Hand-over after my visit to a supplier of inspection and search equipment. They strap their own sensors and radio relays onto small aircraft and sell the set to field crews. They want the bare aircraft from us: a 7-inch FPV quadcopter, flown by radio from the picture of its own nose camera. They expect to take 2,000 a year.

What they need:

- Carries 1.5 kg besides its battery, with 25 N of full thrust from each propeller. Take-off mass is 3.3 kg at most.
- Their battery is a six-cell pack, 22.2 V, 8,000 mAh, 1.1 kg, 50 mm wide, with an XT60 plug.
- Hovers for 25 minutes without load and 8 minutes with full load.
- Weighs under 600 g without battery and load.
- Goes into a 470 mm square case with its propellers on.
- The camera can be set by hand from level to 35 degrees upward.
- Analogue video on 5.8 GHz, up to 3 W in flight, with an SMA antenna. Radio control on 915 MHz.
- Dry weather, -10 to 40 °C, landings on grass and gravel. If a hard landing breaks the frame outside the body, a crew must mend it in 20 minutes with hand tools and no soldering.

They already stock spares, and these must fit: motors with four M3 holes on a 19 mm circle, M5 propellers, control boards on a 30.5 mm square, and 14 mm wide cameras with M2 side screws.

They will pay about 180 dollars each, without battery and radio handset. They compare us with hobby kits, so price counts for more than the last gram.

On our side it is the usual set-up for a small-aircraft maker: moulding, machining, sheet work, printing, board assembly and a paint line, here or nearby. Contractors cast, forge, extrude and wind for us, and there is a wide catalogue trade in electronics and hardware.

---

I start with the weights. Aircraft 0.57 kg, pack 1.1 kg and load 1.5 kg make 3.17 kg, so the 3.3 kg limit leaves a little for straps. At 3.3 kg the weight is 32.4 N, and each rotor hovers at 8.1 N. Full thrust is 4 x 25 = 100 N, three times the weight. Pack and load then press on the aircraft with 2.6 x 100 / 3.3 = 79 N.

**Room for the pack between the blades**

The pack wants to lie on top, near the middle. Under the belly it would need long legs, which cost mass and break on gravel. On top it lies at the height of the blades, so the gap between left and right discs sets the layout.

A square layout with a 312 mm diagonal has its motors 221 mm apart. Propellers of 177.8 mm then leave 43 mm, and a 50 mm pack does not pass. A square of 242 mm would pass it, but the arms grow and the diagonal becomes 342 mm. I keep 312 mm and stretch the layout sideways: motors 242 mm apart across and 197 mm fore and aft. The blade tips pass 32 mm from the centre line, 7 mm clear of the pack. Front and rear discs clear each other by 19 mm.

**25 N at the end of an arm**

A frame routed in one piece is simplest, but one broken arm scraps it. I use four separate arms of one shape, turned over for the opposite hand. Their roots lie between a 2.5 mm lower deck and a 2 mm clamp plate. Three M3 screws hold each root, one of them shared with the arm across the centre line. Flat side braces tie front and rear arms against swinging.

Carbon laminate is the usual sheet, and phenolic laminate costs a fraction of it. With 180 dollars to meet, I take phenolic. The arm is 6 mm thick and 9 mm wide, and its narrow part ends about 100 mm from the motor. The stress there is 25 x 100 / (9 x 6² / 6) = 46 MPa, against roughly 100 MPa for the sheet. That is steady thrust alone; fatigue, the screw holes and a hard landing must still be worked out.

Stiffness is the price. At 7 GPa the tip rises 25 x 100³ / (3 x 7,000 x 162) = 7 mm at full thrust, where carbon would give about 1 mm. The rotor also leans inward by about 3 mm at blade height, which leaves some 4 mm beside the pack. With a motor and propeller of about 75 g on its end, the arm swings at about 34 Hz, low enough to trouble the flight controller. If tuning cannot live with that, the same outlines can be cut in carbon.

**A rotor that makes 25 N**

The propeller has three blades and 88.9 mm of pitch. I reckon on 0.3 N m at 21,500 rpm for 25 N. A motor of 1350 rpm/V gives 7.1 mN m per ampere, so 42 A gives 0.30 N m. A stator 7 mm high only just covers that peak. Mine is 8 mm high, which lifts it to 0.3 x 8 / 7 = 0.34 N m at 48 A, for about 5 g more a motor. At loaded hover the torque is about 0.3 x 8.1 / 25 = 0.10 N m, against 0.14 N m lasting at 20 A. There is no gearing.

I buy the wound 28 x 8 mm stator, magnets and bearings, and turn the base, bell cap, ring and shaft here: 8,000 sets a year keep a lathe busy. The base and bell cap are 7075 aluminium. Fourteen magnets sit in a steel ring with a 1.45 mm wall. With about 1.17 T in the gap, half a pole's flux gives 1.17 x 5.4 x 8 / 2 / (1.45 x 10.3) = 1.7 T in the ring, if the flux spreads over 10.3 mm of its height. That is just below saturation.

The shaft is pressed into the cap but slides in the two 6 x 12 x 4 mm bearings, so a silicone washer can preload them and the bell comes off for service. Thrust pulls the shaft upward. A screw and washer below the lower bearing hold it, and the bearing passes the 25 N to a shoulder in the base.

**Everything else in a 19 mm gap**

A top plate on eight standoffs closes the body. The gap follows from the camera: its rounded corner swings 9.1 mm from the pivot, so 19 mm lets it tilt freely. The board stack also fits, with its screws ending 1.5 mm below the top plate.

Four separate speed controllers out on the arms would be cooled by the propellers, but they would be hit first in a crash and need longer battery wiring. I put one four-channel board of 60 A a channel on the 30.5 mm square, with the flight controller above it on silicone grommets. The flight controller's four sockets have 8, 5, 4 and 3 ways, so no plug fits the wrong one.

Motor leads run along the arms under glued PVC channels. Battery leads run aft beside a 1,000 µF capacitor, and a tie binds all three to the deck over a printed saddle, so a pull on the plug goes into the frame and not the solder.

The camera pivots between two upright plates, whose curved slots stop it at 0 and 40 degrees. The video transmitter draws 0.6 x 22.2 = 13 W and radiates 3 W at most, so about 10 W must leave through a finned heatsink with a fan. It is held at 25 mW until the aircraft is armed. A tail mount carries the SMA joint and the control antenna.

**Making and putting together 2,000**

The flat pieces are drilled and routed, which needs no tooling; inside corners take the cutter's radius or a relief. Propellers are moulded in polycarbonate, one mould for each hand, with draft and cores in the hub. The tail mount and saddle are printed in PA12, since 2,000 a year of each hardly pays for two more moulds. The battery pads are moulded EPDM. The heatsink is cut from a finned extrusion.

Assembly starts at the deck: press nuts, arms, clamp plate, standoffs, braces. Motors, boards, transmitter and camera follow. The tail mount goes on with the SMA jack and the control antenna; then the video lead is plugged in, the receiver stuck down and the video antenna screwed on. The top plate, with the pack's side stops already on it, the pads and the propellers come last.

To change an arm, a crew peels off the wire channel, takes off the motor with its leads still soldered, undoes the three root screws and the brace screw, and slides the arm out. The other arms stay clamped. An ear of the top plate hangs 20 mm above the brace screw and bars a straight driver, so that screw takes the short leg of an angled key, which is 16 mm long.

**What each target gets**

- Load of 1.5 kg at 3.3 kg take-off: to be tested with the thrust. Even 22 N a rotor gives 88 N against 32.4 N. The load has to ride on top with the pack, since there is no room underneath.
- 25 N a rotor: to be tested. It takes 675 W at the shaft where an ideal disc needs about 507 W, which is optimistic for a small propeller with blades thick enough to mould. Nearer 22 N would not surprise me. Then 25 N takes 0.3 x 25 / 22 = 0.34 N m, or 48 A, which is the peak of the 8 mm stator; one of 7 mm would stop at 0.30 N m and 22 N.
- Hover: to be tested. With 80 % of the pack I estimate 6.4 Ah / 13 A = 29 minutes empty and 6.4 / 37 A = 10 minutes loaded.
- Mass: 567 g against 600 g, but only by reckoning and without landing feet, so a complete aircraft must be weighed before I call it met. The taller stators and their bells take 19 g and the pack's side stops 8 g.
- Case: met, 420 mm wide and about 380 mm long with the antenna, against 470 mm.
- Pack: 50 mm fits, with 7 mm clear at rest and, by estimate, some 4 mm at full thrust, which is to be tested. A 58 mm pack clears by 3 mm at rest, and I would not fly it flat on these arms. A pack can slip that far under its straps, and a cut lithium pack burns. So four round standoffs on ears of the top plate stand beside it, 51 mm apart in the clear across and 69 mm fore and aft. They centre the pack and keep wider ones out, and they sit near mid-length, 22 mm clear of the blades at rest. Their 1 mm of play still lets the pack turn a little, by up to 1.4 mm beside the blade tips, which leaves some 2.5 mm at full thrust.
- Camera: met, 0 to 40 degrees for the 0 to 35 asked.
- Video at 3 W and radio control: the units and the SMA joint fit; heat and range are to be tested.
- Repair in 20 minutes, landings on grass and gravel, and -10 to 40 °C: to be tested, the landings once the aircraft has feet.
- Stocked spares: met on all four patterns (four M3 on 19 mm, M5 studs, 30.5 mm boards, 14 mm cameras with M2 screws), though a camera without side pips has no tilt stops.
- Price: not costed; the full cost must be set against the 180 dollars before release. Phenolic sheet, pieces without tooling and catalogue electronics serve it.

The weak spots stay open. The arms are soft, and must be carbon if the blade gap or the tuning fails. The speed controller may run too hot with 20 A lasting in each motor, which is to be tested; if so, it needs a heatsink, which is not in the model yet. The XT60 is a 60 A plug and sees 4 x 42 = 168 A in a burst, or 4 x 48 = 192 A if 25 N takes 0.34 N m, so bursts must stay short. The flight controller sees to that: it reads the pack's current, and when a burst has lasted its set time it cuts the throttle back until the plug carries 60 A, still well above the 37 A of a loaded hover. There is no fuse or switch; the plug is the only isolation. The aircraft lands on the nuts under its braces. The arm screws' heads sit only 0.35 mm higher, where gravel will strike them, so it needs landing feet, which are still to be drawn. There are also more kinds of screw than I like.

Before release I must measure the gap between blades and pack at full thrust, the heating of the plug, which sets how long a burst may last, and the thrust, to confirm that 8 mm of stator is enough. If it is not, the stator must grow taller or the propeller must be improved.

design.py (build123d, millimetres) builds the pieces and their assembly, and ends with product, the parts list, where each made piece names the folder of its shop programs. Its other words: bodies: what moves as one, the first standing still; joins: how the copies of a body hold; joints: a tree, each at 0 in the pose drawn; holds_by: the pair that keeps a setting, or hand, or load; stops: copies that meet at the end of a range; cables: drawn only; order: each copy with the way it comes from, and how far; show: about six seconds of the product at work; in_place: wound, tied or threaded where it sits; carries: the load of its use; yearly: how many are made in a year; spec: the ratings, loads, sizes and flows of such a product; drives: what moves each axis; tools: tool points with their payload; balances: it walks, flies, swims or balances. Part 1 of 2:

FILE: design.py
"""7-inch long-range FPV quadcopter. x points aft, y to the craft's right, z up from the floor under the centre of the four motors."""
import math

from build123d import *


# ---- Frame: routed laminate
MOTOR_X, MOTOR_Y = 98.5, 121
ARM_HEADING = 56.5
ARM_T, DECK_T, PLATE_T, DECK_GAP = 6, 2.5, 2, 19
BUTTON_HEAD, NUT_BODY = 1.65, 1.5
BRACE_Z = NUT_BODY  # it stands on the four nuts of its braces
ARM_Z = BRACE_Z + DECK_T
CLAMP_Z = ARM_Z - PLATE_T
ARM_TOP = ARM_Z + ARM_T
DECK_TOP = ARM_TOP + DECK_T
TOP_Z = DECK_TOP + DECK_GAP
ROOF = TOP_Z + DECK_T
M1_6_HOLE, M2_HOLE, M3_HOLE, PRESS_NUT_HOLE, LEAD_IN = 1.8, 2.2, 3.2, 4.2, 0.3
STANDOFF_D = 5
NOSE_POST, ARM_POST, TAIL_POST = (-90.3, 11.4), (34.3, 11.4), (90.7, 9.6)
ROOT_SCREW, KEY_SCREW_X, BRACE_SCREW = (22.4, 14.5), 30, (32.5, 31)
ARM_W, ARM_SPLIT, ARM_TIP = 9, 0.15, 23.5
SHAFT_WINDOW = 8
DECK_HALF_W, TOP_HALF_W, ROOT_HALF_W = 18.5, 14.5, 19.4
TIE_SLOTS, TIE_SLOT_Y, TIE_SLOT_W = [(-72, -57), (-51, -39), (39, 53), (65, 81)], 15.4, 2.2
DECK_WINDOW, CLAMP_WAIST = (18, 12), 10.5  # the deck's vent and the clamp plate's half width under the stack
BRACE_W, BRACE_WAIST_Y, BRACE_EYE = 4.5, 28.7, 8
SLEEVE_L, SLEEVE_H, SLEEVE_WALL, SLEEVE_FROM_MOTOR = 57, 3.4, 0.9, 42
PAD_T, PAD_RIB, PAD_RIB_PITCH = 2.4, 0.7, 2
FRONT_PAD_X, FRONT_PAD_L, REAR_PAD_X, REAR_PAD_L = -11.5, 37, 66, 38
PACK_W, PACK_PLAY, EAR_W = 50, 1, 10  # standoffs on the top plate's ears keep the pack off the blades, and wider packs out
PACK_STOP = (ARM_POST[0], (PACK_W + PACK_PLAY + STANDOFF_D) / 2)
NIP = 0.04  # camera plates and tail mount stand this far into each deck that clamps them

# ---- Camera: 14 mm nano size, M2 side screws
CAMERA_X, CAMERA_Z, CAMERA_W = -84, DECK_TOP + DECK_GAP / 2, 14
CAMERA_TILT, CAMERA_MOST_TILT = 5, 40
CAMERA_PIP_R, CAMERA_PIP_D, CAMERA_PIP_PLAY, CAMERA_TAP_DEEP = 5, 2, 0.2, 5  # the pip that ends the tilt, and the side threads
TAB_X, TAB_L, TAB_PLAY, TAB_RELIEF = 4, 9, 0.05, 0.9

# ---- Motor 2808, 1350 rpm/V, 12 slots and 14 poles; heights from the arm's top face
MOTOR_PCD, MOTOR_SCREWS = 19, 4  # standard motor foot, 4 x M3 on a 19 mm circle
FOOT_D, FOOT_T, FOOT_SCALLOP_R, FOOT_SCALLOP_AT = 25.4, 4, 5.5, 14
BOSS_D, TUBE_D, TUBE_TOP = 15.4, 13.96, 16  # bearing tube
BEARING_BORE, BEARING_D, BEARING_W, LAND_D = 6, 12, 4, 10.8  # MR126 seats
BALL_PCD, BALL_D, RACE_PLAY = 9, 1.5, 0.05  # the row of balls, as one ring, ties each inner ring to its outer ring endwise
LOWER_BEARING_Z, UPPER_BEARING_Z = 1.5, TUBE_TOP - BEARING_W
STATOR_D, STATOR_H, STATOR_Z, STATOR_BORE, SLOTS = 28, 8, 7.6, 14, 12
YOKE_D, TOOTH_W, SHOE_T, SLOT_MOUTH = 16.8, 2.2, 0.9, 1.6
POLES, AIR_GAP, MAGNET_T, MAGNET_H, MAGNET_ARC, MAGNET_Z = 14, 0.2, 0.98, STATOR_H, 21, STATOR_Z
BELL_D, RING_Z, RING_TOP = 33.3, 5.5, 17.5
RING_BORE, RING_SEAT_D = 30.4, 31  # a thick wall carries the magnets' flux; above them the bore opens to the cap's seat
BEARING_SEAT_D, CAP_SEAT_D, SPIGOT_D = BEARING_D - 0.01, BEARING_BORE + 0.035, RING_SEAT_D + 0.08  # press fits; the cap's seat carries the motor's torque, hot or cold
JOURNAL_D = BEARING_BORE - 0.01  # ground to h6, it slides in the bearings by hand, so that the rubber washer can load them and the bell comes off
SPIGOT_Z = MAGNET_Z + MAGNET_H
COMB_Z, COMB_D, POCKET_ARC = SPIGOT_Z - 1.5, RING_BORE - 0.2, MAGNET_ARC + 0.3  # the cap's teeth, which space the magnets
SPIGOT_LEAD_IN, RING_STEP = (SPIGOT_D - COMB_D) / 2, (RING_SEAT_D - RING_BORE) / 2  # both at 45 degrees
RIM_TOP, RIM_BORE, RIM_CHAMFER, SPOKE_Z, CAP_TOP = 20.5, 28.6, 0.6, 18.5, 22.3
SPOKES, SPOKE_W, WINDOW_INNER_D, WINDOW_R = 6, 1.4, 15, 1.2
SHIM_T, CUSHION_T, CUSHION_SQUEEZE, HUB_BOSS_D = 0.2, 1.5, 0.35, 8.4  # 12 N of preload; shims of 0.1 to 0.4 even out the bearings' widths
HUB_BOSS_Z = TUBE_TOP + SHIM_T + CUSHION_T - CUSHION_SQUEEZE
SEAT_D, SEAT_Z = 14, 23.5
STUD_D, STUD_PITCH, SHAFT_TOP = 5, 0.8, 37.5  # standard M5 propeller stud
STUD_THREAD_Z, STUD_RELIEF_D, STUD_RELIEF_W = 29, 3.9, 1.6
SHAFT_TAP_DEEP, SHAFT_DRILL_DEEP, SHAFT_WASHER_T = 7, 9, 0.8
UNDERCUT_D, UNDERCUT_W = 5.6, 1  # run-out for the grinding wheel under the flange
LEAD_D, LEAD_PITCH, LEAD_BEND, LEAD_LOOP_AT = 2.2, 2.3, 7.2, (17.6, 16.8)

# ---- Propeller 7 x 3.5 inch, three blades: 25 N for 0.3 N m at 21,500 rpm
PROP_R, PROP_PITCH, BLADES = 88.9, 88.9, 3
HUB_D, HUB_H, HUB_BORE, HUB_DRAFT = 13, 7, 5.1, 1
HUB_CORE_D, HUB_CORE_AT, HUB_CORE_DEEP = 1.8, 4.6, 4.5  # cored from below
BLADE_Z, BLADE_TIP_RISE, BLADE_STEEPEST, BLADE_CAMBER = 3.4, 1, 20, 0.06
TRAILING_EDGE = 0.4
# Shares of the chord and of the thickness: a round nose and a tapered tail; blade and tail are as full as the mould's least wall asks
BLADE_SECTION = [(0, 0), (0.015, 0.36), (0.06, 0.66), (0.15, 0.9), (0.3, 1), (0.5, 1), (0.7, 0.95), (0.86, 0.78), (1, 0)]
BLADE_ROWS = [  # radius, leading edge, trailing edge, thickness
    (4, 4.3, -4.3, 3.4), (9, 5.3, -4.9, 3.0), (15, 6.3, -5.8, 2.7), (21, 7.0, -6.6, 2.4), (27, 7.5, -7.0, 2.2),
    (35, 8.0, -6.8, 2), (43, 8.2, -6.2, 1.85), (51, 8.2, -5.5, 1.75), (59, 7.9, -4.8, 1.65), (67, 7.3, -4.1, 1.55),
    (74, 6.6, -3.5, 1.45), (80, 5.7, -3.0, 1.4), (84, 4.9, -2.7, 1.35), (87, 3.7, -2.4, 1.3), (PROP_R, 1.4, -2.2, 1.2)]

# ---- Stack: standard 30.5 mm square, 4 mm grommet holes
STACK_PITCH, STACK_HOLE, BOARD_W, BOARD_T = 30.5, 4, 37, 1.6
THIN_NUT_H, STACK_NUT_H = 1.5, 2.4  # a thin nut clamps each stack screw to the deck
GROMMET_D, GROMMET_FOOT, GROMMET_WAIST, GROMMET_LIP, GROMMET_CAP, GROMMET_SQUEEZE = 5.5, 1, 5.9, 2, 0.7, 0.5
ESC_Z = DECK_TOP + THIN_NUT_H + GROMMET_FOOT
ESC_TOP = ESC_Z + BOARD_T
FC_Z = ESC_TOP + GROMMET_WAIST + GROMMET_LIP
FC_TOP = FC_Z + BOARD_T
ESC_NOSE, ESC_TAIL, ESC_TAB_W, ESC_WING = -24.2, 27, 23.2, (13, 19.5)  # tabs fore and aft
SOCKET_X, HARNESS_SOCKET_Y, CAMERA_SOCKET_Y, RADIO_SOCKET_Y, VIDEO_SOCKET_Y, USB_X = 15, 4, -7, 7, -7, 4  # JST SH and USB-C sockets
ESC_SOCKET_X, SOCKET_DEEP, PLUG_OUT, PLUG_H, WIRE_D, WIRE_PITCH = ESC_NOSE + 3.5, 2.6, 2, 2.8, 0.7, 0.9
PHASE_PAD_X, PHASE_PAD_Y, BATTERY_PAD = (2.2, 6.6, 11), 18, (24.2, 7.2)
SOLDER_H, BATTERY_LEAD_D = 1.6, 4.2
CAP_D, CAP_L, CAP_X, CAP_H = 10, 20, 23.2, 9.8
CAP_LEG_X, CAP_LEG_PITCH, CAP_LEG_D, CAP_LEG_HOLE, CAP_LEG_SLEEVE = 21.2, 5, 0.6, 0.9, 1.2
TIE_X, TIE_W, TIE_T, TIE_HEAD = 41.4, 2.5, 1, (4.7, 5, 3.2)  # binds capacitor and battery leads to the deck
TIE_LEAD_Y, TIE_LEAD_H, TIE_LEAD_RISE = 7.05, 9, 12  # where the battery leads lie against the capacitor
SADDLE_X, SADDLE_FOOT_H, CRADLE_L, CRADLE_HALF_W, CRADLE_H, SADDLE_PLAY = (29.8, 43.2), 4, 5, 9.8, 7.9, 0.1

# ---- Video transmitter: standard 20 mm square, M2; the heatsink's heights are from the board's top face
VTX_X, VTX_PITCH, VTX_BOARD_T, VTX_WASHER_T = 56.5, 20, 1, 2
VTX_SHIELD, VTX_UNDERSIDE, THERMAL_PAD_T = (12, 20, 1.1), (14, 20, 1), 0.5
VTX_SOCKET_X, VTX_SOCKET = -10.2, (2.9, 7, 4.3)  # upright JST SH socket, 5 ways
SINK_L, SINK_W, SINK_BASE, SINK_H, SINK_CORNER = 25, 28, 2.5, 5.5, 3
SINK_POCKET, SINK_POCKET_R, SINK_NOTCH = (14, 23, 1.5), 2, (4.2, 7.8)  # room for the shield and the socket
SKIRT_L, SKIRT_T, SKIRT_H, SKIRT_SLOT = 16, 1.2, 2.5, (3, 1.7)
SINK_SCREW = (9.5, 5.8)
FINS, FIN_T, FIN_PITCH, FIN_BEVEL = 7, 1.1, 2.4, 1.5
SINK_Z = DECK_TOP + VTX_WASHER_T + VTX_BOARD_T
MMCX_AT, MMCX_HOLE, MMCX_H = (10, 0), 3.4, 5.5
RECEIVER_AT, RECEIVER_SIZE = (75.5, 4), (11, 18, 4)

# ---- Tail: SMA antenna joint (1/4-36, 8 mm hexagon), XT60 plug, dipole
TAIL_RISE, ANTENNA_L, ANTENNA_CAP_D, ANTENNA_CAP_L = 40, 107, 10.8, 11
SMA_SEAT, SMA_WALL, SMA_D, SMA_PITCH, SMA_HOLE, SMA_HEX = (99, DECK_TOP + 13.2), 2, 6.35, 0.706, 6.6, 8
SMA_HEX_H, SMA_KEY, SMA_WASHER_T = 2, SMA_HEX + 0.2, 0.5  # a pocket keys the jack's hexagon
SOCK_D, SOCK_BORE, SOCK_H, TAIL_HALF_W, TAIL_WALL = 8, STANDOFF_D + 0.3, DECK_GAP + NIP, 9, 2.4
SOCK_RIBS, SOCK_RIB_D, SOCK_GRIP_D = 6, 1.2, STANDOFF_D - 0.08  # crush ribs
FORK_Y, FORK_W, FORK_H, FORK_SPLAY, DIPOLE_X, DIPOLE_H = 12.6, 3.2, 6.6, 6, 117.5, 0.8
DIPOLE_SPAN, DIPOLE_BAR_D, CLIP_BORE, CLIP_MOUTH = 116, 3.6, 3.7, 3
PLUG_AT, PLUG_PIN_PITCH, HOOD_L = (99, DECK_TOP + 26.6), 7.2, 7

SIDES = (1, -1)
CORNERS = [(1, 1), (-1, 1), (1, -1), (-1, -1)]  # rotors 1 to 4: rear right, front right, rear left, front left
POSTS = [(x, side * y) for x, y in (NOSE_POST, (-ARM_POST[0], ARM_POST[1]), ARM_POST, TAIL_POST) for side in SIDES]
ON_BASE = (Align.CENTER, Align.CENTER, Align.MIN)


def four(x, y):
    return [(sx * x, sy * y) for sx, sy in CORNERS]


def both_sides(corners):
    """An outline that is symmetric about y = 0, from the corners (x, y, radius) of its right half."""
    return corners + [(x, -y, r) for x, y, r in reversed(corners) if y]


def both_ends(corners):
    """An outline that is symmetric about x = 0, from the corners (x, y, radius) of its rear half."""
    return corners + [(-x, y, r) for x, y, r in reversed(corners) if x]


def outline(corners):
    """A face from corners (x, y, radius)."""
    with BuildSketch(mode=Mode.PRIVATE) as sketch:
        with BuildLine():
            FilletPolyline([c[:2] for c in corners], radius=[c[2] for c in corners], close=True)
        make_face()
    face = sketch.face()
    return face if face.normal_at().Z > 0 else -face


def turned(profile):
    """The half section of a round piece, from points (diameter, z)."""
    return Face(Wire.make_polygon([(d / 2, 0, z) for d, z in profile]))


def on_arm(x, y):
    """A place of the rear right quarter, measured from the motor along and across its arm."""
    place = Vector(x - MOTOR_X, y - MOTOR_Y).rotate(Axis.Z, -ARM_HEADING)
    return place.X, place.Y


# ======== Frame ========

def make_arm():
    pad = [(-13, ARM_W / 2, 4), (-9.5, 10.4, 3), (-3.5, 10.4, 2.5), (0, 8, 1.5), (3.5, 10.4, 2.5), (10.5, 10.4, 8), (16, 6.5, 10)]
    front = [(18.4, ARM_SPLIT, 1), (18.4, ROOT_HALF_W, 3.5), (25.3, ROOT_HALF_W, 3), (28.4, 25, 3), (28.4, 35, 3.5), (36.3, 35.2, 4)]
    back = [(47.5, 35.6, 30), (39.5, 20, 20), (39.5, ARM_SPLIT, 2)]  # the root under the deck
    with BuildPart() as arm:
        with BuildSketch():
            add(outline([(*on_arm(x, y), r) for x, y, r in front] + pad + [(ARM_TIP, 0, 3)]
                        + [(x, -y, r) for x, y, r in reversed(pad)] + [(*on_arm(x, y), r) for x, y, r in back]))
        extrude(amount=ARM_T)
        with Locations(*[on_arm(*p) for p in (ROOT_SCREW, ARM_POST, BRACE_SCREW, (KEY_SCREW_X, 0))]):
            Hole(M3_HOLE / 2)
        with PolarLocations(MOTOR_PCD / 2, MOTOR_SCREWS, 45):
            Hole(M3_HOLE / 2)
        Hole(SHAFT_WINDOW / 2)
    return arm.part


def camera_slots():
    with BuildSketch(mode=Mode.PRIVATE) as slots:
        with Locations(*[(CAMERA_X + TAB_X, side * (CAMERA_W + PLATE_T) / 2) for side in SIDES]):
            Rectangle(TAB_L + TAB_PLAY, PLATE_T + TAB_PLAY)
            with GridLocations(TAB_L + TAB_PLAY - 2 * TAB_RELIEF, PLATE_T + TAB_PLAY, 2, 2):
                Circle(TAB_RELIEF)
    return slots.sketch


def make_lower_deck():
    swell = [(31, DECK_HALF_W, 10), (26, ROOT_HALF_W, 10), (13, ROOT_HALF_W, 10), (8, DECK_HALF_W, 10)]  # wall round the press nuts
    with BuildPart() as deck:
        with BuildSketch():
            add(outline(both_sides([(-88, 8.2, 1.2), (-93.7, 8.2, 2.5), (-93.7, 14.6, 3), (-78.5, 14.6, 3), (-74.5, DECK_HALF_W, 2),
                                    *both_ends(swell)[::-1], (83.5, DECK_HALF_W, 2), (94, 12, 4), (94, 7, 2.5), (90, 4.5, 2)])))
            for start, end in TIE_SLOTS:
                with Locations(*[((start + end) / 2, side * TIE_SLOT_Y) for side in SIDES]):
                    SlotOverall(end - start, TIE_SLOT_W, mode=Mode.SUBTRACT)
            RectangleRounded(*DECK_WINDOW, 4, mode=Mode.SUBTRACT)
            add(camera_slots(), mode=Mode.SUBTRACT)
        extrude(amount=DECK_T)
        with Locations(*POSTS, *four(STACK_PITCH / 2, STACK_PITCH / 2)):
            Hole(M3_HOLE / 2)
        with Locations(*four(*ROOT_SCREW), (KEY_SCREW_X, 0), (-KEY_SCREW_X, 0)):
            Hole(PRESS_NUT_HOLE / 2)
        with Locations((VTX_X, 0)), GridLocations(VTX_PITCH, VTX_PITCH, 2, 2):
            Hole(M2_HOLE / 2)
    return deck.part


def make_clamp_plate():
    with BuildPart() as plate:
        with BuildSketch():  # all of it lies under the deck
            add(outline(both_sides(both_ends([(38.5, 15.5, 4), (26, 19, 5), (18.6, 19, 3.5), (18.6, CLAMP_WAIST, 4)]))))
        extrude(amount=PLATE_T)
        with Locations(*four(*ROOT_SCREW), *four(*ARM_POST), (KEY_SCREW_X, 0), (-KEY_SCREW_X, 0)):
            Hole(M3_HOLE / 2)
    return plate.part


def make_top_plate():
    (stop_x, stop_y), half = PACK_STOP, EAR_W / 2
    ear = [(-half, TOP_HALF_W, 4), (-half, stop_y + half, 4), (half, stop_y + half, 4), (half, TOP_HALF_W, 4)]
    ears = [(middle + x, y, r) for middle in (-stop_x, stop_x) for x, y, r in ear]
    edge = [(-87.3, 4, 4), (-93.5, 9.3, 2.5), (-93.5, TOP_HALF_W, 3), (-72, TOP_HALF_W, 5), (-68, 12.8, 5), (-57, 12.8, 5),
            (-52, TOP_HALF_W, 5), *ears, (49, TOP_HALF_W, 10), (58, 12.4, 10), (80, 12.4, 10), (86, 13.2, 10), (94, 13.2, 3.2),
            (94, 6.6, 2.5), (86, 5.4, 2.5)]
    paired_windows = [[(-45, 3.4, 1.1), (-35.5, 8, 2), (-31.5, 6.5, 1.5), (-31.5, 1.8, 1.5), (-38, 1.8, 3)],
                      [(-14, 1.8, 1.2), (-14, 7.4, 1.5), (-6, 7, 5), (-2, 4.5, 1.5), (-2, 1.8, 1.2)],
                      [(29, 1.8, 1.1), (36, 7.4, 2), (39, 7.4, 1.2), (39, 1.8, 1.2)],
                      [(64, 1.8, 1.1), (69.5, 6.4, 2), (75, 6.4, 2), (81, 1.8, 1.1)]]
    with BuildPart() as plate:
        with BuildSketch():
            add(outline(both_sides(edge)))
            for window in paired_windows:
                for side in SIDES:
                    add(outline([(x, side * y, r) for x, y, r in window]), mode=Mode.SUBTRACT)
            add(outline(both_sides([(4.3, 0, 1.5), (9.5, 4.4, 2), (19, 4.4, 2), (24.2, 0, 1.5)])), mode=Mode.SUBTRACT)
            add(camera_slots(), mode=Mode.SUBTRACT)
        extrude(amount=DECK_T)
        with Locations(*POSTS, *four(*PACK_STOP)):
            Hole(M3_HOLE / 2)
    return plate.part


def make_side_brace():
    x, rise = BRACE_SCREW[0], BRACE_SCREW[1] - BRACE_WAIST_Y
    with BuildPart() as brace:
        with BuildSketch() as sketch:
            with BuildLine(mode=Mode.PRIVATE):
                bow = ThreePointArc((-x, 0), (0, -rise), (x, 0))
            SlotArc(bow, BRACE_W)
            with Locations((x, 0), (-x, 0)):
                Circle(BRACE_EYE / 2)
            fillet(sketch.vertices().filter_by_position(Axis.X, -x, x, (False, False)), 3)
        extrude(amount=DECK_T)
        with Locations((x, 0), (-x, 0)):
            Hole(PRESS_NUT_HOLE / 2)
    return brace.part


def make_camera_plate():
    """Origin on the camera's pivot; x aft, y up."""
    high, tab, fore, aft = DECK_GAP / 2 + NIP, DECK_GAP / 2 + DECK_T, TAB_X - TAB_L / 2, TAB_X + TAB_L / 2
    with BuildPart() as plate:
        with BuildSketch():
            add(outline([(-4.6, high, 0.6), (-4.6, 7, 1.5), (-1.8, 4, 1.5), (-3.4, 2, 2), (-3.4, -2, 2), (-1.8, -4, 1.5), (-4.6, -7, 1.5),
                         (-4.6, -high, 0.6), (fore, -high, 0), (fore, -tab, 0), (aft, -tab, 0), (aft, -high, 0), (12, -high, 0.6), (12, -7, 2),
                         (7.8, 0, 5), (12, 7, 2), (12, high, 0.6), (aft, high, 0), (aft, tab, 0), (fore, tab, 0), (fore, high, 0)]))
            with Locations((TAB_X, 0)), GridLocations(TAB_L + 2 * TAB_RELIEF, 2 * high, 2, 2):
                Circle(TAB_RELIEF, mode=Mode.SUBTRACT)
            with BuildLine(mode=Mode.PRIVATE):
                swing = CenterArc((0, 0), CAMERA_PIP_R, 0, -CAMERA_MOST_TILT)
            SlotArc(swing, CAMERA_PIP_D + CAMERA_PIP_PLAY, mode=Mode.SUBTRACT)
            add(outline([(0.4, 7.4, 0.9), (3.2, 2.8, 0.9), (8.6, 7.4, 0.9)]), mode=Mode.SUBTRACT)
            add(outline([(0.8, -8.2, 0.9), (9.4, -8.2, 0.9), (1.6, -4.8, 0.9)]), mode=Mode.SUBTRACT)
        extrude(amount=PLATE_T)
        Hole(M2_HOLE / 2)
    return plate.part


def make_standoff():
    with BuildPart() as post:
        Cylinder(STANDOFF_D / 2, DECK_GAP, align=ON_BASE)
        chamfer(post.edges().filter_by(GeomType.CIRCLE), LEAD_IN)
        Hole(3 / 2)  # M3 right through
    return post.part


def make_wire_sleeve():
    with BuildPart() as sleeve:
        with BuildSketch(Plane.YZ):
            add(outline(both_ends([(ARM_W / 2, SLEEVE_H, 1.3), (ARM_W / 2, 0, 0), (ARM_W / 2 - SLEEVE_WALL, 0, 0),
                                   (ARM_W / 2 - SLEEVE_WALL, SLEEVE_H - SLEEVE_WALL, 0.4)])))
        extrude(amount=SLEEVE_L)
    return sleeve.part


def ribbed_pad(half_outline, length):
    with BuildPart() as pad:
        with BuildSketch():
            add(outline(both_ends(half_outline)))
        extrude(amount=PAD_T)
        with BuildSketch(Plane.XZ):
            with Locations((0, PAD_T)), GridLocations(PAD_RIB_PITCH, 0, int(length / PAD_RIB_PITCH) - 1, 1):
                Rectangle(PAD_RIB * 1.4, PAD_RIB * 1.4, rotation=45)
        extrude(amount=TOP_HALF_W + 1, both=True, mode=Mode.SUBTRACT)
    return pad.part


def make_front_pad():
    end = FRONT_PAD_L / 2
    return ribbed_pad([(end - 4, 14.2, 1.5), (end, 10.5, 1.5), (end, 6, 1), (8, 6, 1.5), (5.5, 7.8, 1.5)], FRONT_PAD_L)


def make_rear_pad():
    end = REAR_PAD_L / 2
    return ribbed_pad([(end - 4.5, 12.2, 1.5), (end, 8.5, 1.5), (end, 5.2, 1), (end - 5, 3, 1.5), (7, 6.8, 2)], REAR_PAD_L)


def sma_plane():
    """The outer face of the antenna's seat; its z is the antenna's axis."""
    rise = math.radians(TAIL_RISE)
    return Plane((SMA_SEAT[0], 0, SMA_SEAT[1]), x_dir=(0, 1, 0), z_dir=(math.cos(rise), 0, math.sin(rise)))


def crush_rib():
    """Its lower end is tapered, to lead the standoff in."""
    with BuildPart(mode=Mode.PRIVATE) as rib:
        revolve(turned([(0, 0), (SOCK_RIB_D / 2, 0), (SOCK_RIB_D, 1.5), (SOCK_RIB_D, SOCK_H), (0, SOCK_H)]), Axis.Z)
    return rib.part


def make_tail_mount():
    """Origin on the deck's top face."""
    seat = Plane(sma_plane().origin - Vector(0, 0, DECK_TOP), sma_plane().x_dir, sma_plane().z_dir)

    def on_seat(up, out):
        place = seat.from_local_coords((0, up, out))
        return place.X, place.Z

    top, heel, inner_heel = on_seat(6, 0), on_seat(-6, 0), on_seat(-5, -SMA_WALL)
    with BuildPart() as mount:
        with BuildSketch(Plane.XZ):  # the hood that carries the antenna
            Polygon((TAIL_POST[0], 0), (heel[0] - 4, 0), heel, top, (TAIL_POST[0], top[1]), align=None)
        extrude(amount=TAIL_HALF_W, both=True)
        with BuildSketch(Plane.XZ):
            Polygon((TAIL_POST[0] - 1, -1), (heel[0] - 4.5 - SMA_WALL, -1), inner_heel, on_seat(12, -SMA_WALL),
                    (TAIL_POST[0] - 1, DECK_GAP + 3), align=None)
        extrude(amount=TAIL_HALF_W - TAIL_WALL, both=True, mode=Mode.SUBTRACT)
        with BuildSketch(seat.offset(-SMA_WALL)):
            Rectangle(2 * TAIL_HALF_W, 12)
            RegularPolygon(SMA_KEY / 2, 6, major_radius=False, mode=Mode.SUBTRACT)
        extrude(amount=-SMA_HEX_H)
        for side in SIDES:  # the forks that hold the dipole; origin on its bar
            root, half = TAIL_POST[0] - DIPOLE_X, FORK_H / 2
            along = Vector(1, 0).rotate(Axis.Z, side * FORK_SPLAY)
            with BuildSketch(Plane((DIPOLE_X, side * FORK_Y, DIPOLE_H), x_dir=along, z_dir=along.rotate(Axis.Z, -90))):
                add(outline([(root, -DIPOLE_H, 0), (root + 4, -DIPOLE_H, 1), (root + 7, -half, 2), (half, -half, 2.5), (half, half, 1),
                             (root + 11, half, 6), (root, half + 4, 0)]))
                with Locations((-10, -0.6)):
                    SlotOverall(4, 1.8, mode=Mode.SUBTRACT)
            extrude(amount=FORK_W / 2, both=True)
        with BuildSketch(Plane.XZ):
            with Locations((DIPOLE_X, DIPOLE_H)):
                Circle(CLIP_BORE / 2)
                add(outline(both_ends([(CLIP_MOUTH / 2, 0, 0), (CLIP_MOUTH / 2, 1.6, 0), (CLIP_MOUTH / 2 + 0.8, FORK_H / 2 + 0.2, 0)])))
        extrude(amount=FORK_Y + FORK_W, both=True, mode=Mode.SUBTRACT)
        with Locations(*[(TAIL_POST[0], side * TAIL_POST[1]) for side in SIDES]):
            Cylinder(SOCK_D / 2, SOCK_H, align=ON_BASE)
            Hole(SOCK_BORE / 2)
            with PolarLocations((SOCK_GRIP_D + SOCK_RIB_D) / 2, SOCK_RIBS):
                add(crush_rib())
        with BuildSketch(seat):
            Circle(SMA_HOLE / 2)
        extrude(amount=-SMA_WALL, mode=Mode.SUBTRACT)
        with BuildSketch(Plane.YZ.offset(TAIL_POST[0])):  # the way of the dipole's lead
            with Locations((0, DIPOLE_H)):
                Circle(1.5)
        extrude(amount=12, mode=Mode.SUBTRACT)
    return mount.part


def make_lead_saddle():
    """Origin on the deck. Its foot sits between the rear arms' standoffs, which take the pull of the battery leads; its cradle carries these and the capacitor."""
    (fore, aft), (post_x, post_y) = SADDLE_X, ARM_POST
    with BuildPart() as saddle:
        with BuildSketch():
            add(outline(both_sides([(fore, post_y - 0.6, 0.5), (aft - CRADLE_L, post_y - 0.6, 0.5), (aft - CRADLE_L, CRADLE_HALF_W, 0), (aft, CRADLE_HALF_W, 0)])))
            with Locations((post_x, post_y), (post_x, -post_y)):
                Circle(STANDOFF_D / 2 + SADDLE_PLAY, mode=Mode.SUBTRACT)
            with Locations((KEY_SCREW_X, 0)):
                Circle(4, mode=Mode.SUBTRACT)
        extrude(amount=SADDLE_FOOT_H)
        with BuildSketch(Plane.YZ.offset(aft)):
            Rectangle(2 * CRADLE_HALF_W, CRADLE_H, align=(Align.CENTER, Align.MIN))
            with Locations((0, CAP_H)):
                Circle(CAP_D / 2, mode=Mode.SUBTRACT)
        extrude(amount=-CRADLE_L)
        with Locations(*[(TIE_X, side * TIE_LEAD_Y, TIE_LEAD_H) for side in SIDES]):
            Cylinder(BATTERY_LEAD_D / 2, 2 * CRADLE_L, rotation=(0, 90 - TIE_LEAD_RISE, 0), mode=Mode.SUBTRACT)
    return saddle.part


# ======== Motor ========

def make_motor_base():
    upper, lower = UPPER_BEARING_Z, LOWER_BEARING_Z + BEARING_W
    with BuildPart() as base:
        revolve(turned([(BEARING_SEAT_D + 2 * LEAD_IN, 0), (FOOT_D, 0), (FOOT_D, FOOT_T), (BOSS_D, FOOT_T), (BOSS_D, STATOR_Z),
                        (TUBE_D, STATOR_Z), (TUBE_D, TUBE_TOP - LEAD_IN), (TUBE_D - 2 * LEAD_IN, TUBE_TOP),
                        (BEARING_SEAT_D + 2 * LEAD_IN, TUBE_TOP), (BEARING_SEAT_D, TUBE_TOP - LEAD_IN), (BEARING_SEAT_D, upper), (LAND_D, upper),
                        (LAND_D, lower), (BEARING_SEAT_D, lower), (BEARING_SEAT_D, LEAD_IN)]), Axis.Z)
        with BuildSketch():  # air and the leads pass between the four legs
            with PolarLocations(FOOT_SCALLOP_AT, MOTOR_SCREWS):
                Circle(FOOT_SCALLOP_R)
        extrude(amount=FOOT_T, mode=Mode.SUBTRACT)
        with PolarLocations(MOTOR_PCD / 2, MOTOR_SCREWS, 45):
            Hole(3 / 2)  # M3
    return base.part


def bell_windows():
    with BuildSketch(mode=Mode.PRIVATE) as windows:
        Circle(RIM_BORE / 2)
        Circle(WINDOW_INNER_D / 2, mode=Mode.SUBTRACT)
        with PolarLocations(RIM_BORE / 4, SPOKES, 180 / SPOKES):
            Rectangle(RIM_BORE * 0.6, SPOKE_W, mode=Mode.SUBTRACT)
        fillet([v for v in windows.vertices() if abs(v.Y) > 1e-6], WINDOW_R)
    return windows.sketch


def make_bell_cap():
    with BuildPart() as cap:
        revolve(turned([(BEARING_BORE, HUB_BOSS_Z), (HUB_BOSS_D, HUB_BOSS_Z), (HUB_BOSS_D, SPOKE_Z), (RIM_BORE, SPOKE_Z),
                        (RIM_BORE, COMB_Z), (COMB_D, COMB_Z), (COMB_D, SPIGOT_Z), (SPIGOT_D, SPIGOT_Z + SPIGOT_LEAD_IN), (SPIGOT_D, RING_TOP),
                        (BELL_D, RING_TOP), (BELL_D, RIM_TOP - RIM_CHAMFER), (BELL_D - 2 * RIM_CHAMFER, RIM_TOP), (RIM_BORE, RIM_TOP),
                        (SEAT_D, CAP_TOP), (BEARING_BORE + 2 * LEAD_IN, CAP_TOP), (BEARING_BORE, CAP_TOP - LEAD_IN)]), Axis.Z)
        with BuildSketch(Plane.XY.offset(SPOKE_Z)):
            add(bell_windows())
        extrude(amount=CAP_TOP - SPOKE_Z, mode=Mode.SUBTRACT)
        with BuildSketch(Plane.XY.offset(COMB_Z)):  # a pocket for the end of each magnet
            with PolarLocations(0, POLES):
                Polygon(*[Vector(d / 2, 0).rotate(Axis.Z, side * POCKET_ARC / 2) for d, side in ((YOKE_D, -1), (BELL_D, -1), (BELL_D, 1), (YOKE_D, 1))], align=None)
        extrude(amount=SPIGOT_Z - COMB_Z, mode=Mode.SUBTRACT)
    return cap.part


def make_flux_ring():
    with BuildPart() as ring:
        revolve(turned([(RING_BORE, RING_Z), (BELL_D - 2 * LEAD_IN, RING_Z), (BELL_D, RING_Z + LEAD_IN), (BELL_D, RING_TOP),
                        (RING_SEAT_D, RING_TOP), (RING_SEAT_D, SPIGOT_Z + RING_STEP), (RING_BORE, SPIGOT_Z)]), Axis.Z)
    return ring.part


def make_motor_shaft():
    relief = STUD_THREAD_Z - STUD_RELIEF_W
    with BuildPart() as shaft:
        revolve(turned([(3, LOWER_BEARING_Z), (JOURNAL_D - 2 * LEAD_IN, LOWER_BEARING_Z), (JOURNAL_D, LOWER_BEARING_Z + LEAD_IN),
                        (JOURNAL_D, HUB_BOSS_Z), (CAP_SEAT_D, HUB_BOSS_Z + LEAD_IN), (CAP_SEAT_D, CAP_TOP - UNDERCUT_W),
                        (UNDERCUT_D, CAP_TOP - UNDERCUT_W), (UNDERCUT_D, CAP_TOP), (SEAT_D, CAP_TOP), (SEAT_D, SEAT_Z),
                        (STUD_D, SEAT_Z), (STUD_D, relief), (STUD_RELIEF_D, relief), (STUD_RELIEF_D, STUD_THREAD_Z),
                        (STUD_D, STUD_THREAD_Z), (STUD_D, SHAFT_TOP - 0.6), (STUD_D - 1.2, SHAFT_TOP), (0, SHAFT_TOP),
                        (0, LOWER_BEARING_Z + SHAFT_DRILL_DEEP + 0.45), (2.5, LOWER_BEARING_Z + SHAFT_DRILL_DEEP),
                        (2.5, LOWER_BEARING_Z + SHAFT_TAP_DEEP), (3, LOWER_BEARING_Z + SHAFT_TAP_DEEP)]), Axis.Z)
    return shaft.part


def make_stator_core():
    with BuildPart() as core:
        with BuildSketch(Plane.XY.offset(STATOR_Z)):
            Circle(STATOR_D / 2)
            Circle(STATOR_D / 2 - SHOE_T, mode=Mode.SUBTRACT)
            with PolarLocations(STATOR_D / 2, SLOTS, 180 / SLOTS):
                Rectangle(4 * SHOE_T, SLOT_MOUTH, mode=Mode.SUBTRACT)
            with PolarLocations((STATOR_D - SHOE_T) / 4, SLOTS):
                Rectangle((STATOR_D - SHOE_T) / 2, TOOTH_W)
            Circle(YOKE_D / 2)
            Circle(STATOR_BORE / 2, mode=Mode.SUBTRACT)
        extrude(amount=STATOR_H)
    return core.part


def make_winding():
    turns = [(8.7, 4.3, 1.2), (9.7, 4.8, 1.5), (10.7, 5.3, 1.8), (11.7, 5.6, 1.6)]  # radius, width, height of the end turn
    with BuildPart() as coil:
        for radius, width, end_turn in turns:
            with BuildSketch(Plane.YZ.offset(radius)):
                with Locations((0, STATOR_Z + STATOR_H / 2)):
                    RectangleRounded(width, STATOR_H + 2 * end_turn, 1.8)
                    Rectangle(TOOTH_W, STATOR_H, mode=Mode.SUBTRACT)
            extrude(amount=1)
    with BuildPart() as winding:
        with PolarLocations(0, SLOTS):
            add(coil.part)
        revolve(turned([(17, STATOR_Z - 1.4), (18.6, STATOR_Z - 1.4), (18.6, STATOR_Z - 0.6), (17, STATOR_Z - 0.6)]), Axis.Z)  # coil to coil
    return winding.part


def make_magnet():
    bore = STATOR_D + 2 * AIR_GAP
    with BuildPart() as magnet:
        revolve(turned([(bore, 0), (bore + 2 * MAGNET_T, 0), (bore + 2 * MAGNET_T, MAGNET_H), (bore, MAGNET_H)]).rotate(Axis.Z, -MAGNET_ARC / 2),
                Axis.Z, MAGNET_ARC)
    return magnet.part


def washer(bore, outside, thickness):
    with BuildPart() as ring:
        Cylinder(outside / 2, thickness, align=ON_BASE)
        Hole(bore / 2)
    return ring.part


def make_bearing_inner():
    with BuildPart() as ring:
        add(washer(BEARING_BORE, 8.4, BEARING_W))
        with Locations((0, 0, BEARING_W / 2)):
            Torus(BALL_PCD / 2, BALL_D / 2)
    return ring.part


def make_bearing_outer():
    with BuildPart() as ring:
        add(washer(8.5, BEARING_D, BEARING_W))
        with Locations((0, 0, BEARING_W / 2)):
            Torus(BALL_PCD / 2, BALL_D / 2 + RACE_PLAY, mode=Mode.SUBTRACT)
    return ring.part


def make_shim():
    return washer(BEARING_BORE + 0.1, 8, SHIM_T)


def make_preload_washer():
    return washer(BEARING_BORE, HUB_BOSS_D, CUSHION_T)


def make_shaft_washer():
    return washer(M3_HOLE, 7.6, SHAFT_WASHER_T)


# ======== Propeller ========

def blade_line(row, hand):
    """Points (y, z, thickness) of a blade's camber line from its leading to its trailing edge; hand 1 turns anticlockwise from above."""
    radius, lead, trail, thickness = row
    slope = min(PROP_PITCH / (2 * math.pi * radius), math.tan(math.radians(BLADE_STEEPEST)))
    chord, points = lead - trail, []
    for share, belly in BLADE_SECTION:
        height = BLADE_Z + BLADE_TIP_RISE * (radius / PROP_R) ** 2 + slope * chord * (0.5 - share) + BLADE_CAMBER * chord * 4 * share * (1 - share)
        points.append((hand * (lead - chord * share), height, thickness * belly + TRAILING_EDGE * share * (1 - belly)))
    return points


def hub_pins():
    """The hub's bore, and the cores that keep its wall even."""
    lean = math.tan(math.radians(HUB_DRAFT * 0.6))
    with BuildPart(mode=Mode.PRIVATE) as pins:
        Cone(HUB_BORE / 2 + HUB_H * lean, HUB_BORE / 2, HUB_H, align=ON_BASE)
        with PolarLocations(HUB_CORE_AT, 2 * BLADES):
            Cone(HUB_CORE_D / 2, HUB_CORE_D / 2 - HUB_CORE_DEEP * lean, HUB_CORE_DEEP, align=ON_BASE)
    return pins.part


def propeller(hand):
    with BuildPart() as blade:
        for row in BLADE_ROWS:
            line = blade_line(row, hand)
            upper, lower = ([(y, z + side * t / 2) for y, z, t in line] for side in SIDES)
            steps = [side * math.sqrt(share) for side in (-1, 1) for share, _ in BLADE_SECTION[1:]]
            with BuildSketch(Plane.YZ.offset(row[0])):
                with BuildLine():
                    add(Edge.make_spline([Vector(p) for p in upper[::-1] + lower[1:]], parameters=sorted(steps + [0])))
                    Line(lower[-1], upper[-1])
                make_face()
        loft()
    with BuildPart() as prop:
        Cone(HUB_D / 2, HUB_D / 2 - HUB_H * math.tan(math.radians(HUB_DRAFT)), HUB_H, align=ON_BASE)
        with PolarLocations(0, BLADES):
            add(blade.part)
        add(hub_pins(), mode=Mode.SUBTRACT)
    return prop.part


def make_propeller_cw():
    return propeller(-1)


def make_propeller_ccw():
    return propeller(1)


def make_propeller_nut():
    with BuildPart() as nut:
        revolve(turned([(STUD_D, 0), (11, 0), (11, 0.8), (8, 1.6), (7.6, 5.8), (6.4, 6.5), (STUD_D, 6.5)]), Axis.Z)
        with BuildSketch():
            RegularPolygon(8 / 2, 6, major_radius=False)
            Circle(STUD_D / 2, mode=Mode.SUBTRACT)
        extrude(amount=4.4)
    return nut.part


# ======== Boards and their fittings ========

def make_speed_controller():
    half, tab, (wing_x, wing_y) = BOARD_W / 2, ESC_TAB_W / 2, ESC_WING
    side = both_ends([(half, tab, 1), (half, half, 3.2), (wing_x + wing_y - half, half, 1), (wing_x, wing_y, 1)])
    with BuildPart() as board:
        with BuildSketch():
            add(outline(both_sides([(ESC_TAIL, tab, 1), *side, (ESC_NOSE, tab, 1)])))
        extrude(amount=BOARD_T)
        with GridLocations(STACK_PITCH, STACK_PITCH, 2, 2):
            Hole(STACK_HOLE / 2)
        with Locations(*[(CAP_LEG_X, side * CAP_LEG_PITCH / 2) for side in SIDES]):
            Hole(CAP_LEG_HOLE / 2)
    return board.part


def make_flight_controller():
    with BuildPart() as board:
        with BuildSketch():
            RectangleRounded(BOARD_W, BOARD_W, 3.2)
        extrude(amount=BOARD_T)
        with GridLocations(STACK_PITCH, STACK_PITCH, 2, 2):
            Hole(STACK_HOLE / 2)
    return board.part


def grommet(below, above):
    """Origin on the board's underside."""
    with BuildPart() as body:
        revolve(turned([(3, -below), (GROMMET_D, -below), (GROMMET_D, 0), (STACK_HOLE, 0), (STACK_HOLE, BOARD_T), (GROMMET_D, BOARD_T),
                        (GROMMET_D, BOARD_T + above), (3, BOARD_T + above)]), Axis.Z)
    return body.part


def make_lower_grommet():
    return grommet(GROMMET_FOOT, GROMMET_WAIST + GROMMET_SQUEEZE)


def make_upper_grommet():
    return grommet(GROMMET_LIP, GROMMET_CAP)


def make_capacitor():
    """Origin in the middle of its sealed end; it lies along x, and its sleeved legs are bent down into the speed controller."""
    reach, board = CAP_LEG_X - CAP_X, ESC_TOP - DECK_TOP - CAP_H
    with BuildPart() as capacitor:
        with BuildSketch(Plane.YZ):
            Circle(CAP_D / 2)
        extrude(amount=CAP_L)
        fillet(capacitor.edges().filter_by(GeomType.CIRCLE), 0.6)
        for y in (CAP_LEG_PITCH / 2, -CAP_LEG_PITCH / 2):
            with BuildLine() as leg:
                FilletPolyline((0.5, y, 0), (reach, y, 0), (reach, y, board), radius=1.2)
            with BuildSketch(Plane.YZ.offset(0.5)):
                with Locations((y, 0)):
                    Circle(CAP_LEG_SLEEVE / 2)
            sweep(path=leg.wire())
            with BuildSketch(Plane.XY.offset(board)):
                with Locations((reach, y)):
                    Circle(CAP_LEG_D / 2)
            extrude(amount=-BOARD_T - 0.6)
    return capacitor.part


def belt(circles, grow):
    """The face that a taut band shuts in round circles (x, y, radius), taken anticlockwise; and a plane on its second straight, with z outward."""
    centres, outward = [Vector(x, y) for x, y, _ in circles], []
    for k, (a, b) in enumerate(zip(centres, centres[1:] + centres[:1])):
        taper = (circles[k][2] - circles[(k + 1) % len(circles)][2]) / (b - a).length
        outward.append((b - a).normalized().rotate(Axis.Z, -math.degrees(math.acos(taper))))
    arcs = [[centre + way.normalized() * (circles[k][2] + grow) for way in (outward[k - 1], outward[k - 1] + outward[k], outward[k])]
            for k, centre in enumerate(centres)]
    edges = [edge for arc, after in zip(arcs, arcs[1:] + arcs[:1]) for edge in (Edge.make_three_point_arc(*arc), Edge.make_line(arc[2], after[0]))]
    return Face(Wire(edges)), Plane(edges[3] @ 0.5, x_dir=(0, 0, 1), z_dir=outward[1])

def make_cable_tie():
    """Origin on the deck; it is drawn tight over the capacitor and the two battery leads, through two of the deck's slots and under the deck."""
    edge = TIE_SLOT_Y - TIE_SLOT_W / 2 - 0.2
    right = [(edge, 0.2 - DECK_T, 0.3), (edge, 0, 0.3), (TIE_LEAD_Y, TIE_LEAD_H, BATTERY_LEAD_D / 2)]
    bundle = right + [(0, CAP_H, CAP_D / 2)] + [(-y, z, r) for y, z, r in reversed(right)]
    (inside, _), (outside, _), (_, head) = belt(bundle, 0), belt(bundle, TIE_T), belt(bundle, TIE_T / 2)
    with BuildPart() as tie:
        with BuildSketch(Plane.YZ):
            add(outside)
            add(inside, mode=Mode.SUBTRACT)
        extrude(amount=TIE_W / 2, both=True)
        with Locations(Plane.YZ.location * head.location):
            Box(*TIE_HEAD, align=ON_BASE)
    return tie.part


def make_wire_plug(ways):
    """JST SH housing, from its socket's mouth outward along x; the part inside the socket is left off"""
    with BuildPart() as plug:
        with BuildSketch():
            Rectangle(PLUG_OUT, ways + 1, align=(Align.MIN, Align.CENTER))
            with Locations((PLUG_OUT, 0)):
                Rectangle(PLUG_OUT / 2, ways + 2, align=(Align.MAX, Align.CENTER))
        extrude(amount=PLUG_H)
    return plug.part


def mmcx_nose():
    """The plug's nose with its snap ring, below z = 0."""
    with BuildPart(mode=Mode.PRIVATE) as nose:
        revolve(turned([(0, 0), (1.8, 0), (1.8, -1.4), (2.4, -1.6), (1.6, -2.6), (0, -2.6)]), Axis.Z)
    return nose.part


def make_transmitter():
    """Origin on the board's top face."""
    with BuildPart() as board:
        with BuildSketch():
            RectangleRounded(SINK_L, SINK_L, SINK_CORNER)
        extrude(amount=-VTX_BOARD_T)
        Box(*VTX_SHIELD, align=ON_BASE)
        with Locations((0, 0, -VTX_BOARD_T - VTX_UNDERSIDE[2])):
            Box(*VTX_UNDERSIDE, align=ON_BASE)
            with Locations(*four(*SINK_SCREW)):
                Cylinder(1.5, VTX_UNDERSIDE[2], align=ON_BASE)  # soldered nuts
        with Locations(*four(*SINK_SCREW)):
            Hole(1.6 / 2)  # M1.6
        with GridLocations(VTX_PITCH, VTX_PITCH, 2, 2):
            Hole(M2_HOLE / 2)
        with Locations((VTX_SOCKET_X, 0)):
            Box(*VTX_SOCKET, align=ON_BASE)
        with Locations(MMCX_AT):
            Cylinder(1.5, MMCX_H, align=ON_BASE)  # MMCX socket
        with Locations((*MMCX_AT, MMCX_H)):
            add(mmcx_nose(), mode=Mode.SUBTRACT)
    return board.part


def make_thermal_pad():
    with BuildPart() as pad:
        Box(*VTX_SHIELD[:2], THERMAL_PAD_T, align=ON_BASE)
    return pad.part


def sink_section():
    half = [(SKIRT_L / 2, -SKIRT_H), (SKIRT_L / 2, 0), (SINK_L / 2, 0), (SINK_L / 2, SINK_BASE)]
    fins = []
    for k in range(FINS):
        x = ((FINS - 1) / 2 - k) * FIN_PITCH
        fins += [(x + FIN_T / 2, SINK_BASE), (x + FIN_T / 2, SINK_H), (x - FIN_T / 2, SINK_H), (x - FIN_T / 2, SINK_BASE)]
    return half + fins + [(-x, z) for x, z in reversed(half)]


def sink_notch():
    with BuildSketch(mode=Mode.PRIVATE) as notch:
        with Locations((-SINK_L / 2, 0)):
            RectangleRounded(2 * SINK_NOTCH[0], SINK_NOTCH[1], 1.2)
    return notch.face()


def make_heatsink():
    with BuildPart() as sink:
        with BuildSketch(Plane.XZ):
            Polygon(*sink_section(), align=None)
        extrude(amount=SINK_W / 2, both=True)
        chamfer(sink.edges().filter_by(Axis.X).group_by(Axis.Z)[-1], FIN_BEVEL)
        with BuildSketch():
            RectangleRounded(SINK_L, SINK_W, SINK_CORNER)
            add(sink_notch(), mode=Mode.SUBTRACT)
        extrude(amount=SINK_H, both=True, mode=Mode.INTERSECT)
        with Locations((0, 0, -SKIRT_H)):  # the board lies between two skirts, each with a slot
            Box(SINK_L, SINK_W - 2 * SKIRT_T, SKIRT_H, align=ON_BASE, mode=Mode.SUBTRACT)
            Box(SKIRT_SLOT[0], SINK_W, SKIRT_SLOT[1], align=ON_BASE, mode=Mode.SUBTRACT)
        with BuildSketch():
            RectangleRounded(*SINK_POCKET[:2], SINK_POCKET_R)
        extrude(amount=SINK_POCKET[2], mode=Mode.SUBTRACT)
        with GridLocations(VTX_PITCH, VTX_PITCH, 2, 2):
            Hole(M2_HOLE / 2)
        with Locations(*four(*SINK_SCREW)):
            Hole(M1_6_HOLE / 2)
        with Locations(MMCX_AT):
            Hole(MMCX_HOLE / 2)
    return sink.part


def make_fan():
    with BuildPart() as fan:
        with BuildSketch():
            RectangleRounded(15, 15, 1.5)
            Circle(6.8, mode=Mode.SUBTRACT)
            Circle(3.5)
        extrude(amount=4)
        with Locations((0, 0, 0.4)), PolarLocations(5.2, 4, 45):
            Box(4, 1, 0.8)
        with Locations((0, 0, 2.4)), PolarLocations(4.8, 7):
            Box(3.2, 3, 0.4, rotation=(35, 0, 0))
    return fan.part


def make_pigtail_plug():
    """Right-angle MMCX plug; origin on the socket's top."""
    with BuildPart() as plug:
        Box(4, 4, 4, align=ON_BASE)
        add(mmcx_nose())
        with BuildSketch(Plane.YZ):
            with Locations((0, 2)):
                Circle(1.5)
        extrude(amount=6)
    return plug.part


def make_receiver():
    with BuildPart() as receiver:
        Box(*RECEIVER_SIZE, align=ON_BASE)
        fillet(receiver.edges().filter_by(Axis.Y), 1)
    return receiver.part


def make_camera():
    """Origin on its pivot; it looks along -x."""
    with BuildPart() as camera:
        with Locations((1.75, 0, 0)):
            Box(10.5, CAMERA_W, CAMERA_W)
        fillet(camera.edges().filter_by(Axis.Y), 2)
        with BuildSketch(Plane.YZ):
            Circle(4)
        extrude(amount=-6)
        with BuildSketch(Plane.YZ.offset(-6)):
            Circle(4.7)
        extrude(amount=-2.5)
        with BuildSketch(Plane.YZ.offset(-8.5)):
            Circle(3.2)
        extrude(amount=0.6, mode=Mode.SUBTRACT)
        with BuildSketch(Plane.XZ):
            with Locations((CAMERA_PIP_R, 0)):
                Circle(CAMERA_PIP_D / 2)
        extrude(amount=CAMERA_W / 2 + 1.5, both=True)
        with Locations(*[Plane((0, side * CAMERA_W / 2, 0), z_dir=(0, side, 0)) for side in SIDES]):
            Hole(2 / 2, CAMERA_TAP_DEEP)  # M2
    return camera.part


def make_camera_lens():
    with BuildPart() as lens:
        with BuildSketch(Plane.XY):
            with BuildLine():
                Polyline((-8.8, 0), (-7.9, 0), (-7.9, 3.2), (-8.1, 3.2))
                RadiusArc((-8.1, 3.2), (-8.8, 0), -7.7)
            make_face()
        revolve(axis=Axis.X)
    return lens.part


def make_sma_jack():
    """Origin on the outer face of its seat."""
    with BuildPart() as jack:
        revolve(turned([(0, -9), (3, -9), (3, -SMA_WALL), (SMA_D, -SMA_WALL), (SMA_D, 7.5), (0, 7.5)]), Axis.Z)
        with BuildSketch(Plane.XY.offset(-SMA_WALL)):
            RegularPolygon(SMA_HEX / 2, 6, major_radius=False)
        extrude(amount=-SMA_HEX_H)
    return jack.part


def sma_hexagon(height):
    with BuildPart() as nut:
        with BuildSketch():
            RegularPolygon(SMA_HEX / 2, 6, major_radius=False)
        extrude(amount=height)
        revolve(turned([(SMA_D, 0), (SMA_HEX, 0), (9.4, 0.4), (9.4, height - 0.4), (SMA_HEX, height), (SMA_D, height)]), Axis.Z, mode=Mode.INTERSECT)
    return nut.part


def make_sma_nut():
    return sma_hexagon(2)


def make_sma_washer():
    with BuildPart() as lock:
        with BuildSketch():
            Circle(5)
            Circle(SMA_HOLE / 2, mode=Mode.SUBTRACT)
            with PolarLocations(5, 12):
                Rectangle(1.4, 0.8, mode=Mode.SUBTRACT)
        extrude(amount=SMA_WASHER_T)
    return lock.part


def make_antenna_plug():
    """Origin at its mouth."""
    with BuildPart() as plug:
        add(sma_hexagon(6))
        revolve(turned([(0, 4.3), (7, 4.3), (7, 7), (0, 7)]), Axis.Z)
    return plug.part


def make_video_antenna():
    """Origin on the back of its plug."""
    cap = ANTENNA_L - ANTENNA_CAP_L
    with BuildPart() as antenna:
        revolve(turned([(0, 0), (5.2, 0), (5.2, 5), (3.1, 11), (3.1, cap - 3), (4.8, cap - 3), (4.8, cap), (ANTENNA_CAP_D, cap),
                        (ANTENNA_CAP_D, ANTENNA_L), (0, ANTENNA_L)]), Axis.Z)
        fillet(antenna.edges().filter_by(GeomType.CIRCLE).group_by(SortBy.RADIUS)[-1], 1.4)
    return antenna.part


def make_dipole():
    """915 MHz T antenna, shortened by its end loads, along y; its shoulders sit between the forks."""
    tip, bar, shoulder = DIPOLE_SPAN / 2, FORK_Y + FORK_W / 2, FORK_Y - FORK_W / 2 - 0.4
    half = [(0, -tip), (1.4, -tip), (2.3, 0.8 - tip), (2.3, 6 - tip), (1.1, 7.5 - tip), (1.1, -bar), (DIPOLE_BAR_D, -bar),
            (DIPOLE_BAR_D, -shoulder), (DIPOLE_BAR_D + 0.8, -shoulder)]
    with BuildPart() as dipole:
        revolve(turned(half + [(d, -z) for d, z in reversed(half)]).rotate(Axis.X, 90), Axis.Y)
        with BuildSketch():
            add(outline(both_sides([(-9, 1.4, 0.5), (-5, 1.6, 2), (-1.5, 4, 1), (3.5, 3, 1.5)])))
        extrude(amount=DIPOLE_BAR_D / 2 + 0.5, both=True)
    return dipole.part


def xt60_section(wall=0):
    """The keyed outline of an XT60, across its pins."""
    w, t = 7.9 + wall, 4.05 + wall
    return outline(both_sides([(-w, t, 0.6), (w - 2.6, t, 0.6), (w, t - 2.6, 0.6)]))


def make_battery_plug():
    """Origin on the back of its hood; the mouth looks along z."""
    with BuildPart() as plug:
        with BuildSketch(Plane.XY.offset(HOOD_L)):
            add(xt60_section())
        extrude(amount=13)
        with BuildSketch(Plane.XY.offset(HOOD_L + 13)):
            add(xt60_section(-0.8))
        extrude(amount=-7.5, mode=Mode.SUBTRACT)
        with GridLocations(PLUG_PIN_PITCH, 0, 2, 1):
            Hole(3.5 / 2)
    return plug.part


def make_plug_hood():
    with BuildPart() as hood:
        with BuildSketch():
            add(xt60_section(-0.6))
        with BuildSketch(Plane.XY.offset(HOOD_L)):
            add(xt60_section(0.2))
        loft()
        with GridLocations(PLUG_PIN_PITCH, 0, 2, 1):
            Hole(4.6 / 2)
    return hood.part


def make_plug_pin():
    with BuildPart() as pin:
        revolve(turned([(0, 3), (4.4, 3), (4.4, HOOD_L), (3.5, HOOD_L), (3.5, HOOD_L + 11.5), (2.5, HOOD_L + 12.3), (0, HOOD_L + 12.3)]), Axis.Z)
    return pin.part


# ======== Standard fasteners; a screw's origin is under its head ========

def screw(d, length, head, socket):
    with BuildPart() as body:
        revolve(turned([(0, -length), (d - 0.6, -length), (d, 0.3 - length), (d, 0), *head, (0, head[-1][1])]), Axis.Z)
        with BuildSketch(Plane.XY.offset(head[-1][1])):
            RegularPolygon(socket / 2, 6, major_radius=False)
        extrude(amount=-0.6 * head[-1][1], mode=Mode.SUBTRACT)
    return body.part


def make_button_screw(length):
    return screw(3, length, [(5.7, 0), (5.7, 0.25), (5.2, 0.7), (4.2, 1.25), (2.7, BUTTON_HEAD)], 2)


def make_cap_screw(length):
    return screw(2, length, [(3.8, 0), (3.8, 1.8), (3.5, 2)], 1.5)


def make_heatsink_screw():
    return screw(1.6, 4, [(3, 0), (3, 1.4), (2.7, 1.6)], 1.5)


def make_nut(d, flats, height):
    with BuildPart() as nut:
        with BuildSketch():
            RegularPolygon(flats / 2, 6, major_radius=False)
        extrude(amount=height)
        Hole(d / 2)
    return nut.part


def make_press_nut():
    with BuildPart() as nut:
        revolve(turned([(3, -0.9), (PRESS_NUT_HOLE, -0.9), (PRESS_NUT_HOLE, 0), (6.3, 0), (6.3, NUT_BODY), (3, NUT_BODY)]), Axis.Z)
    return nut.part


# ======== Places ========

OVER = Rot(180, 0, 0)
ROTORS = ["rear right", "front right", "rear left", "front left"]
PROP_POSE = [-1, 61, -1, 60]
MOUNTS = [Location((sx * MOTOR_X, sy * MOTOR_Y, ARM_TOP), math.degrees(math.atan2(sy * math.sin(math.radians(ARM_HEADING)), sx * math.cos(math.radians(ARM_HEADING)))))
          for sx, sy in CORNERS]
SPINS = [Location(mount.position, angle) for mount, angle in zip(MOUNTS, PROP_POSE)]
STACK = four(STACK_PITCH / 2, STACK_PITCH / 2)
VTX_SCREWS = [(VTX_X + x, y) for x, y in four(VTX_PITCH / 2, VTX_PITCH / 2)]
ARM_SCREWS = four(*ROOT_SCREW) + [(KEY_SCREW_X, 0), (-KEY_SCREW_X, 0)]
CAMERA = Pos(CAMERA_X, 0, CAMERA_Z) * Rot(0, CAMERA_TILT, 0)
SMA = sma_plane().location
PLUG = Plane((PLUG_AT[0], 0, PLUG_AT[1]), sma_plane().x_dir, sma_plane().z_dir).location
MMCX = Pos(VTX_X + MMCX_AT[0], MMCX_AT[1], SINK_Z + MMCX_H)
VTX_PLUG = Pos(VTX_X + VTX_SOCKET_X + PLUG_H / 2, 0, SINK_Z + VTX_SOCKET[2]) * Rot(0, -90, 0)
FC_MOUTH_X, ESC_MOUTH_X = SOCKET_X + SOCKET_DEEP, ESC_SOCKET_X - SOCKET_DEEP

if __name__ == "__main__":
    arm, brace, camera_plate, standoff, sleeve = make_arm(), make_side_brace(), make_camera_plate(), make_standoff(), make_wire_sleeve()
    front_pad, rear_pad, press_nut, plug_pin = make_front_pad(), make_rear_pad(), make_press_nut(), make_plug_pin()
    base, core, winding, cap, ring, shaft = make_motor_base(), make_stator_core(), make_winding(), make_bell_cap(), make_flux_ring(), make_motor_shaft()
    magnet, inner, outer = make_magnet(), make_bearing_inner(), make_bearing_outer()
    shim, preload, shaft_washer = make_shim(), make_preload_washer(), make_shaft_washer()
    prop_cw, prop_ccw, prop_nut = make_propeller_cw(), make_propeller_ccw(), make_propeller_nut()
    lower_grommet, upper_grommet, harness_plug, video_plug = make_lower_grommet(), make_upper_grommet(), make_wire_plug(8), make_wire_plug(5)
    m3 = {length: make_button_screw(length) for length in (6, 8, 10, 12, 16, 20)}
    m2 = {length: make_cap_screw(length) for length in (6, 10)}
    thin_nut, stack_nut, m2_nut = make_nut(3, 5.5, THIN_NUT_H), make_nut(3, 5.5, STACK_NUT_H), make_nut(2, 4, 1.6)
    m2_washer, heatsink_screw = washer(M2_HOLE, 4, VTX_WASHER_T), make_heatsink_screw()
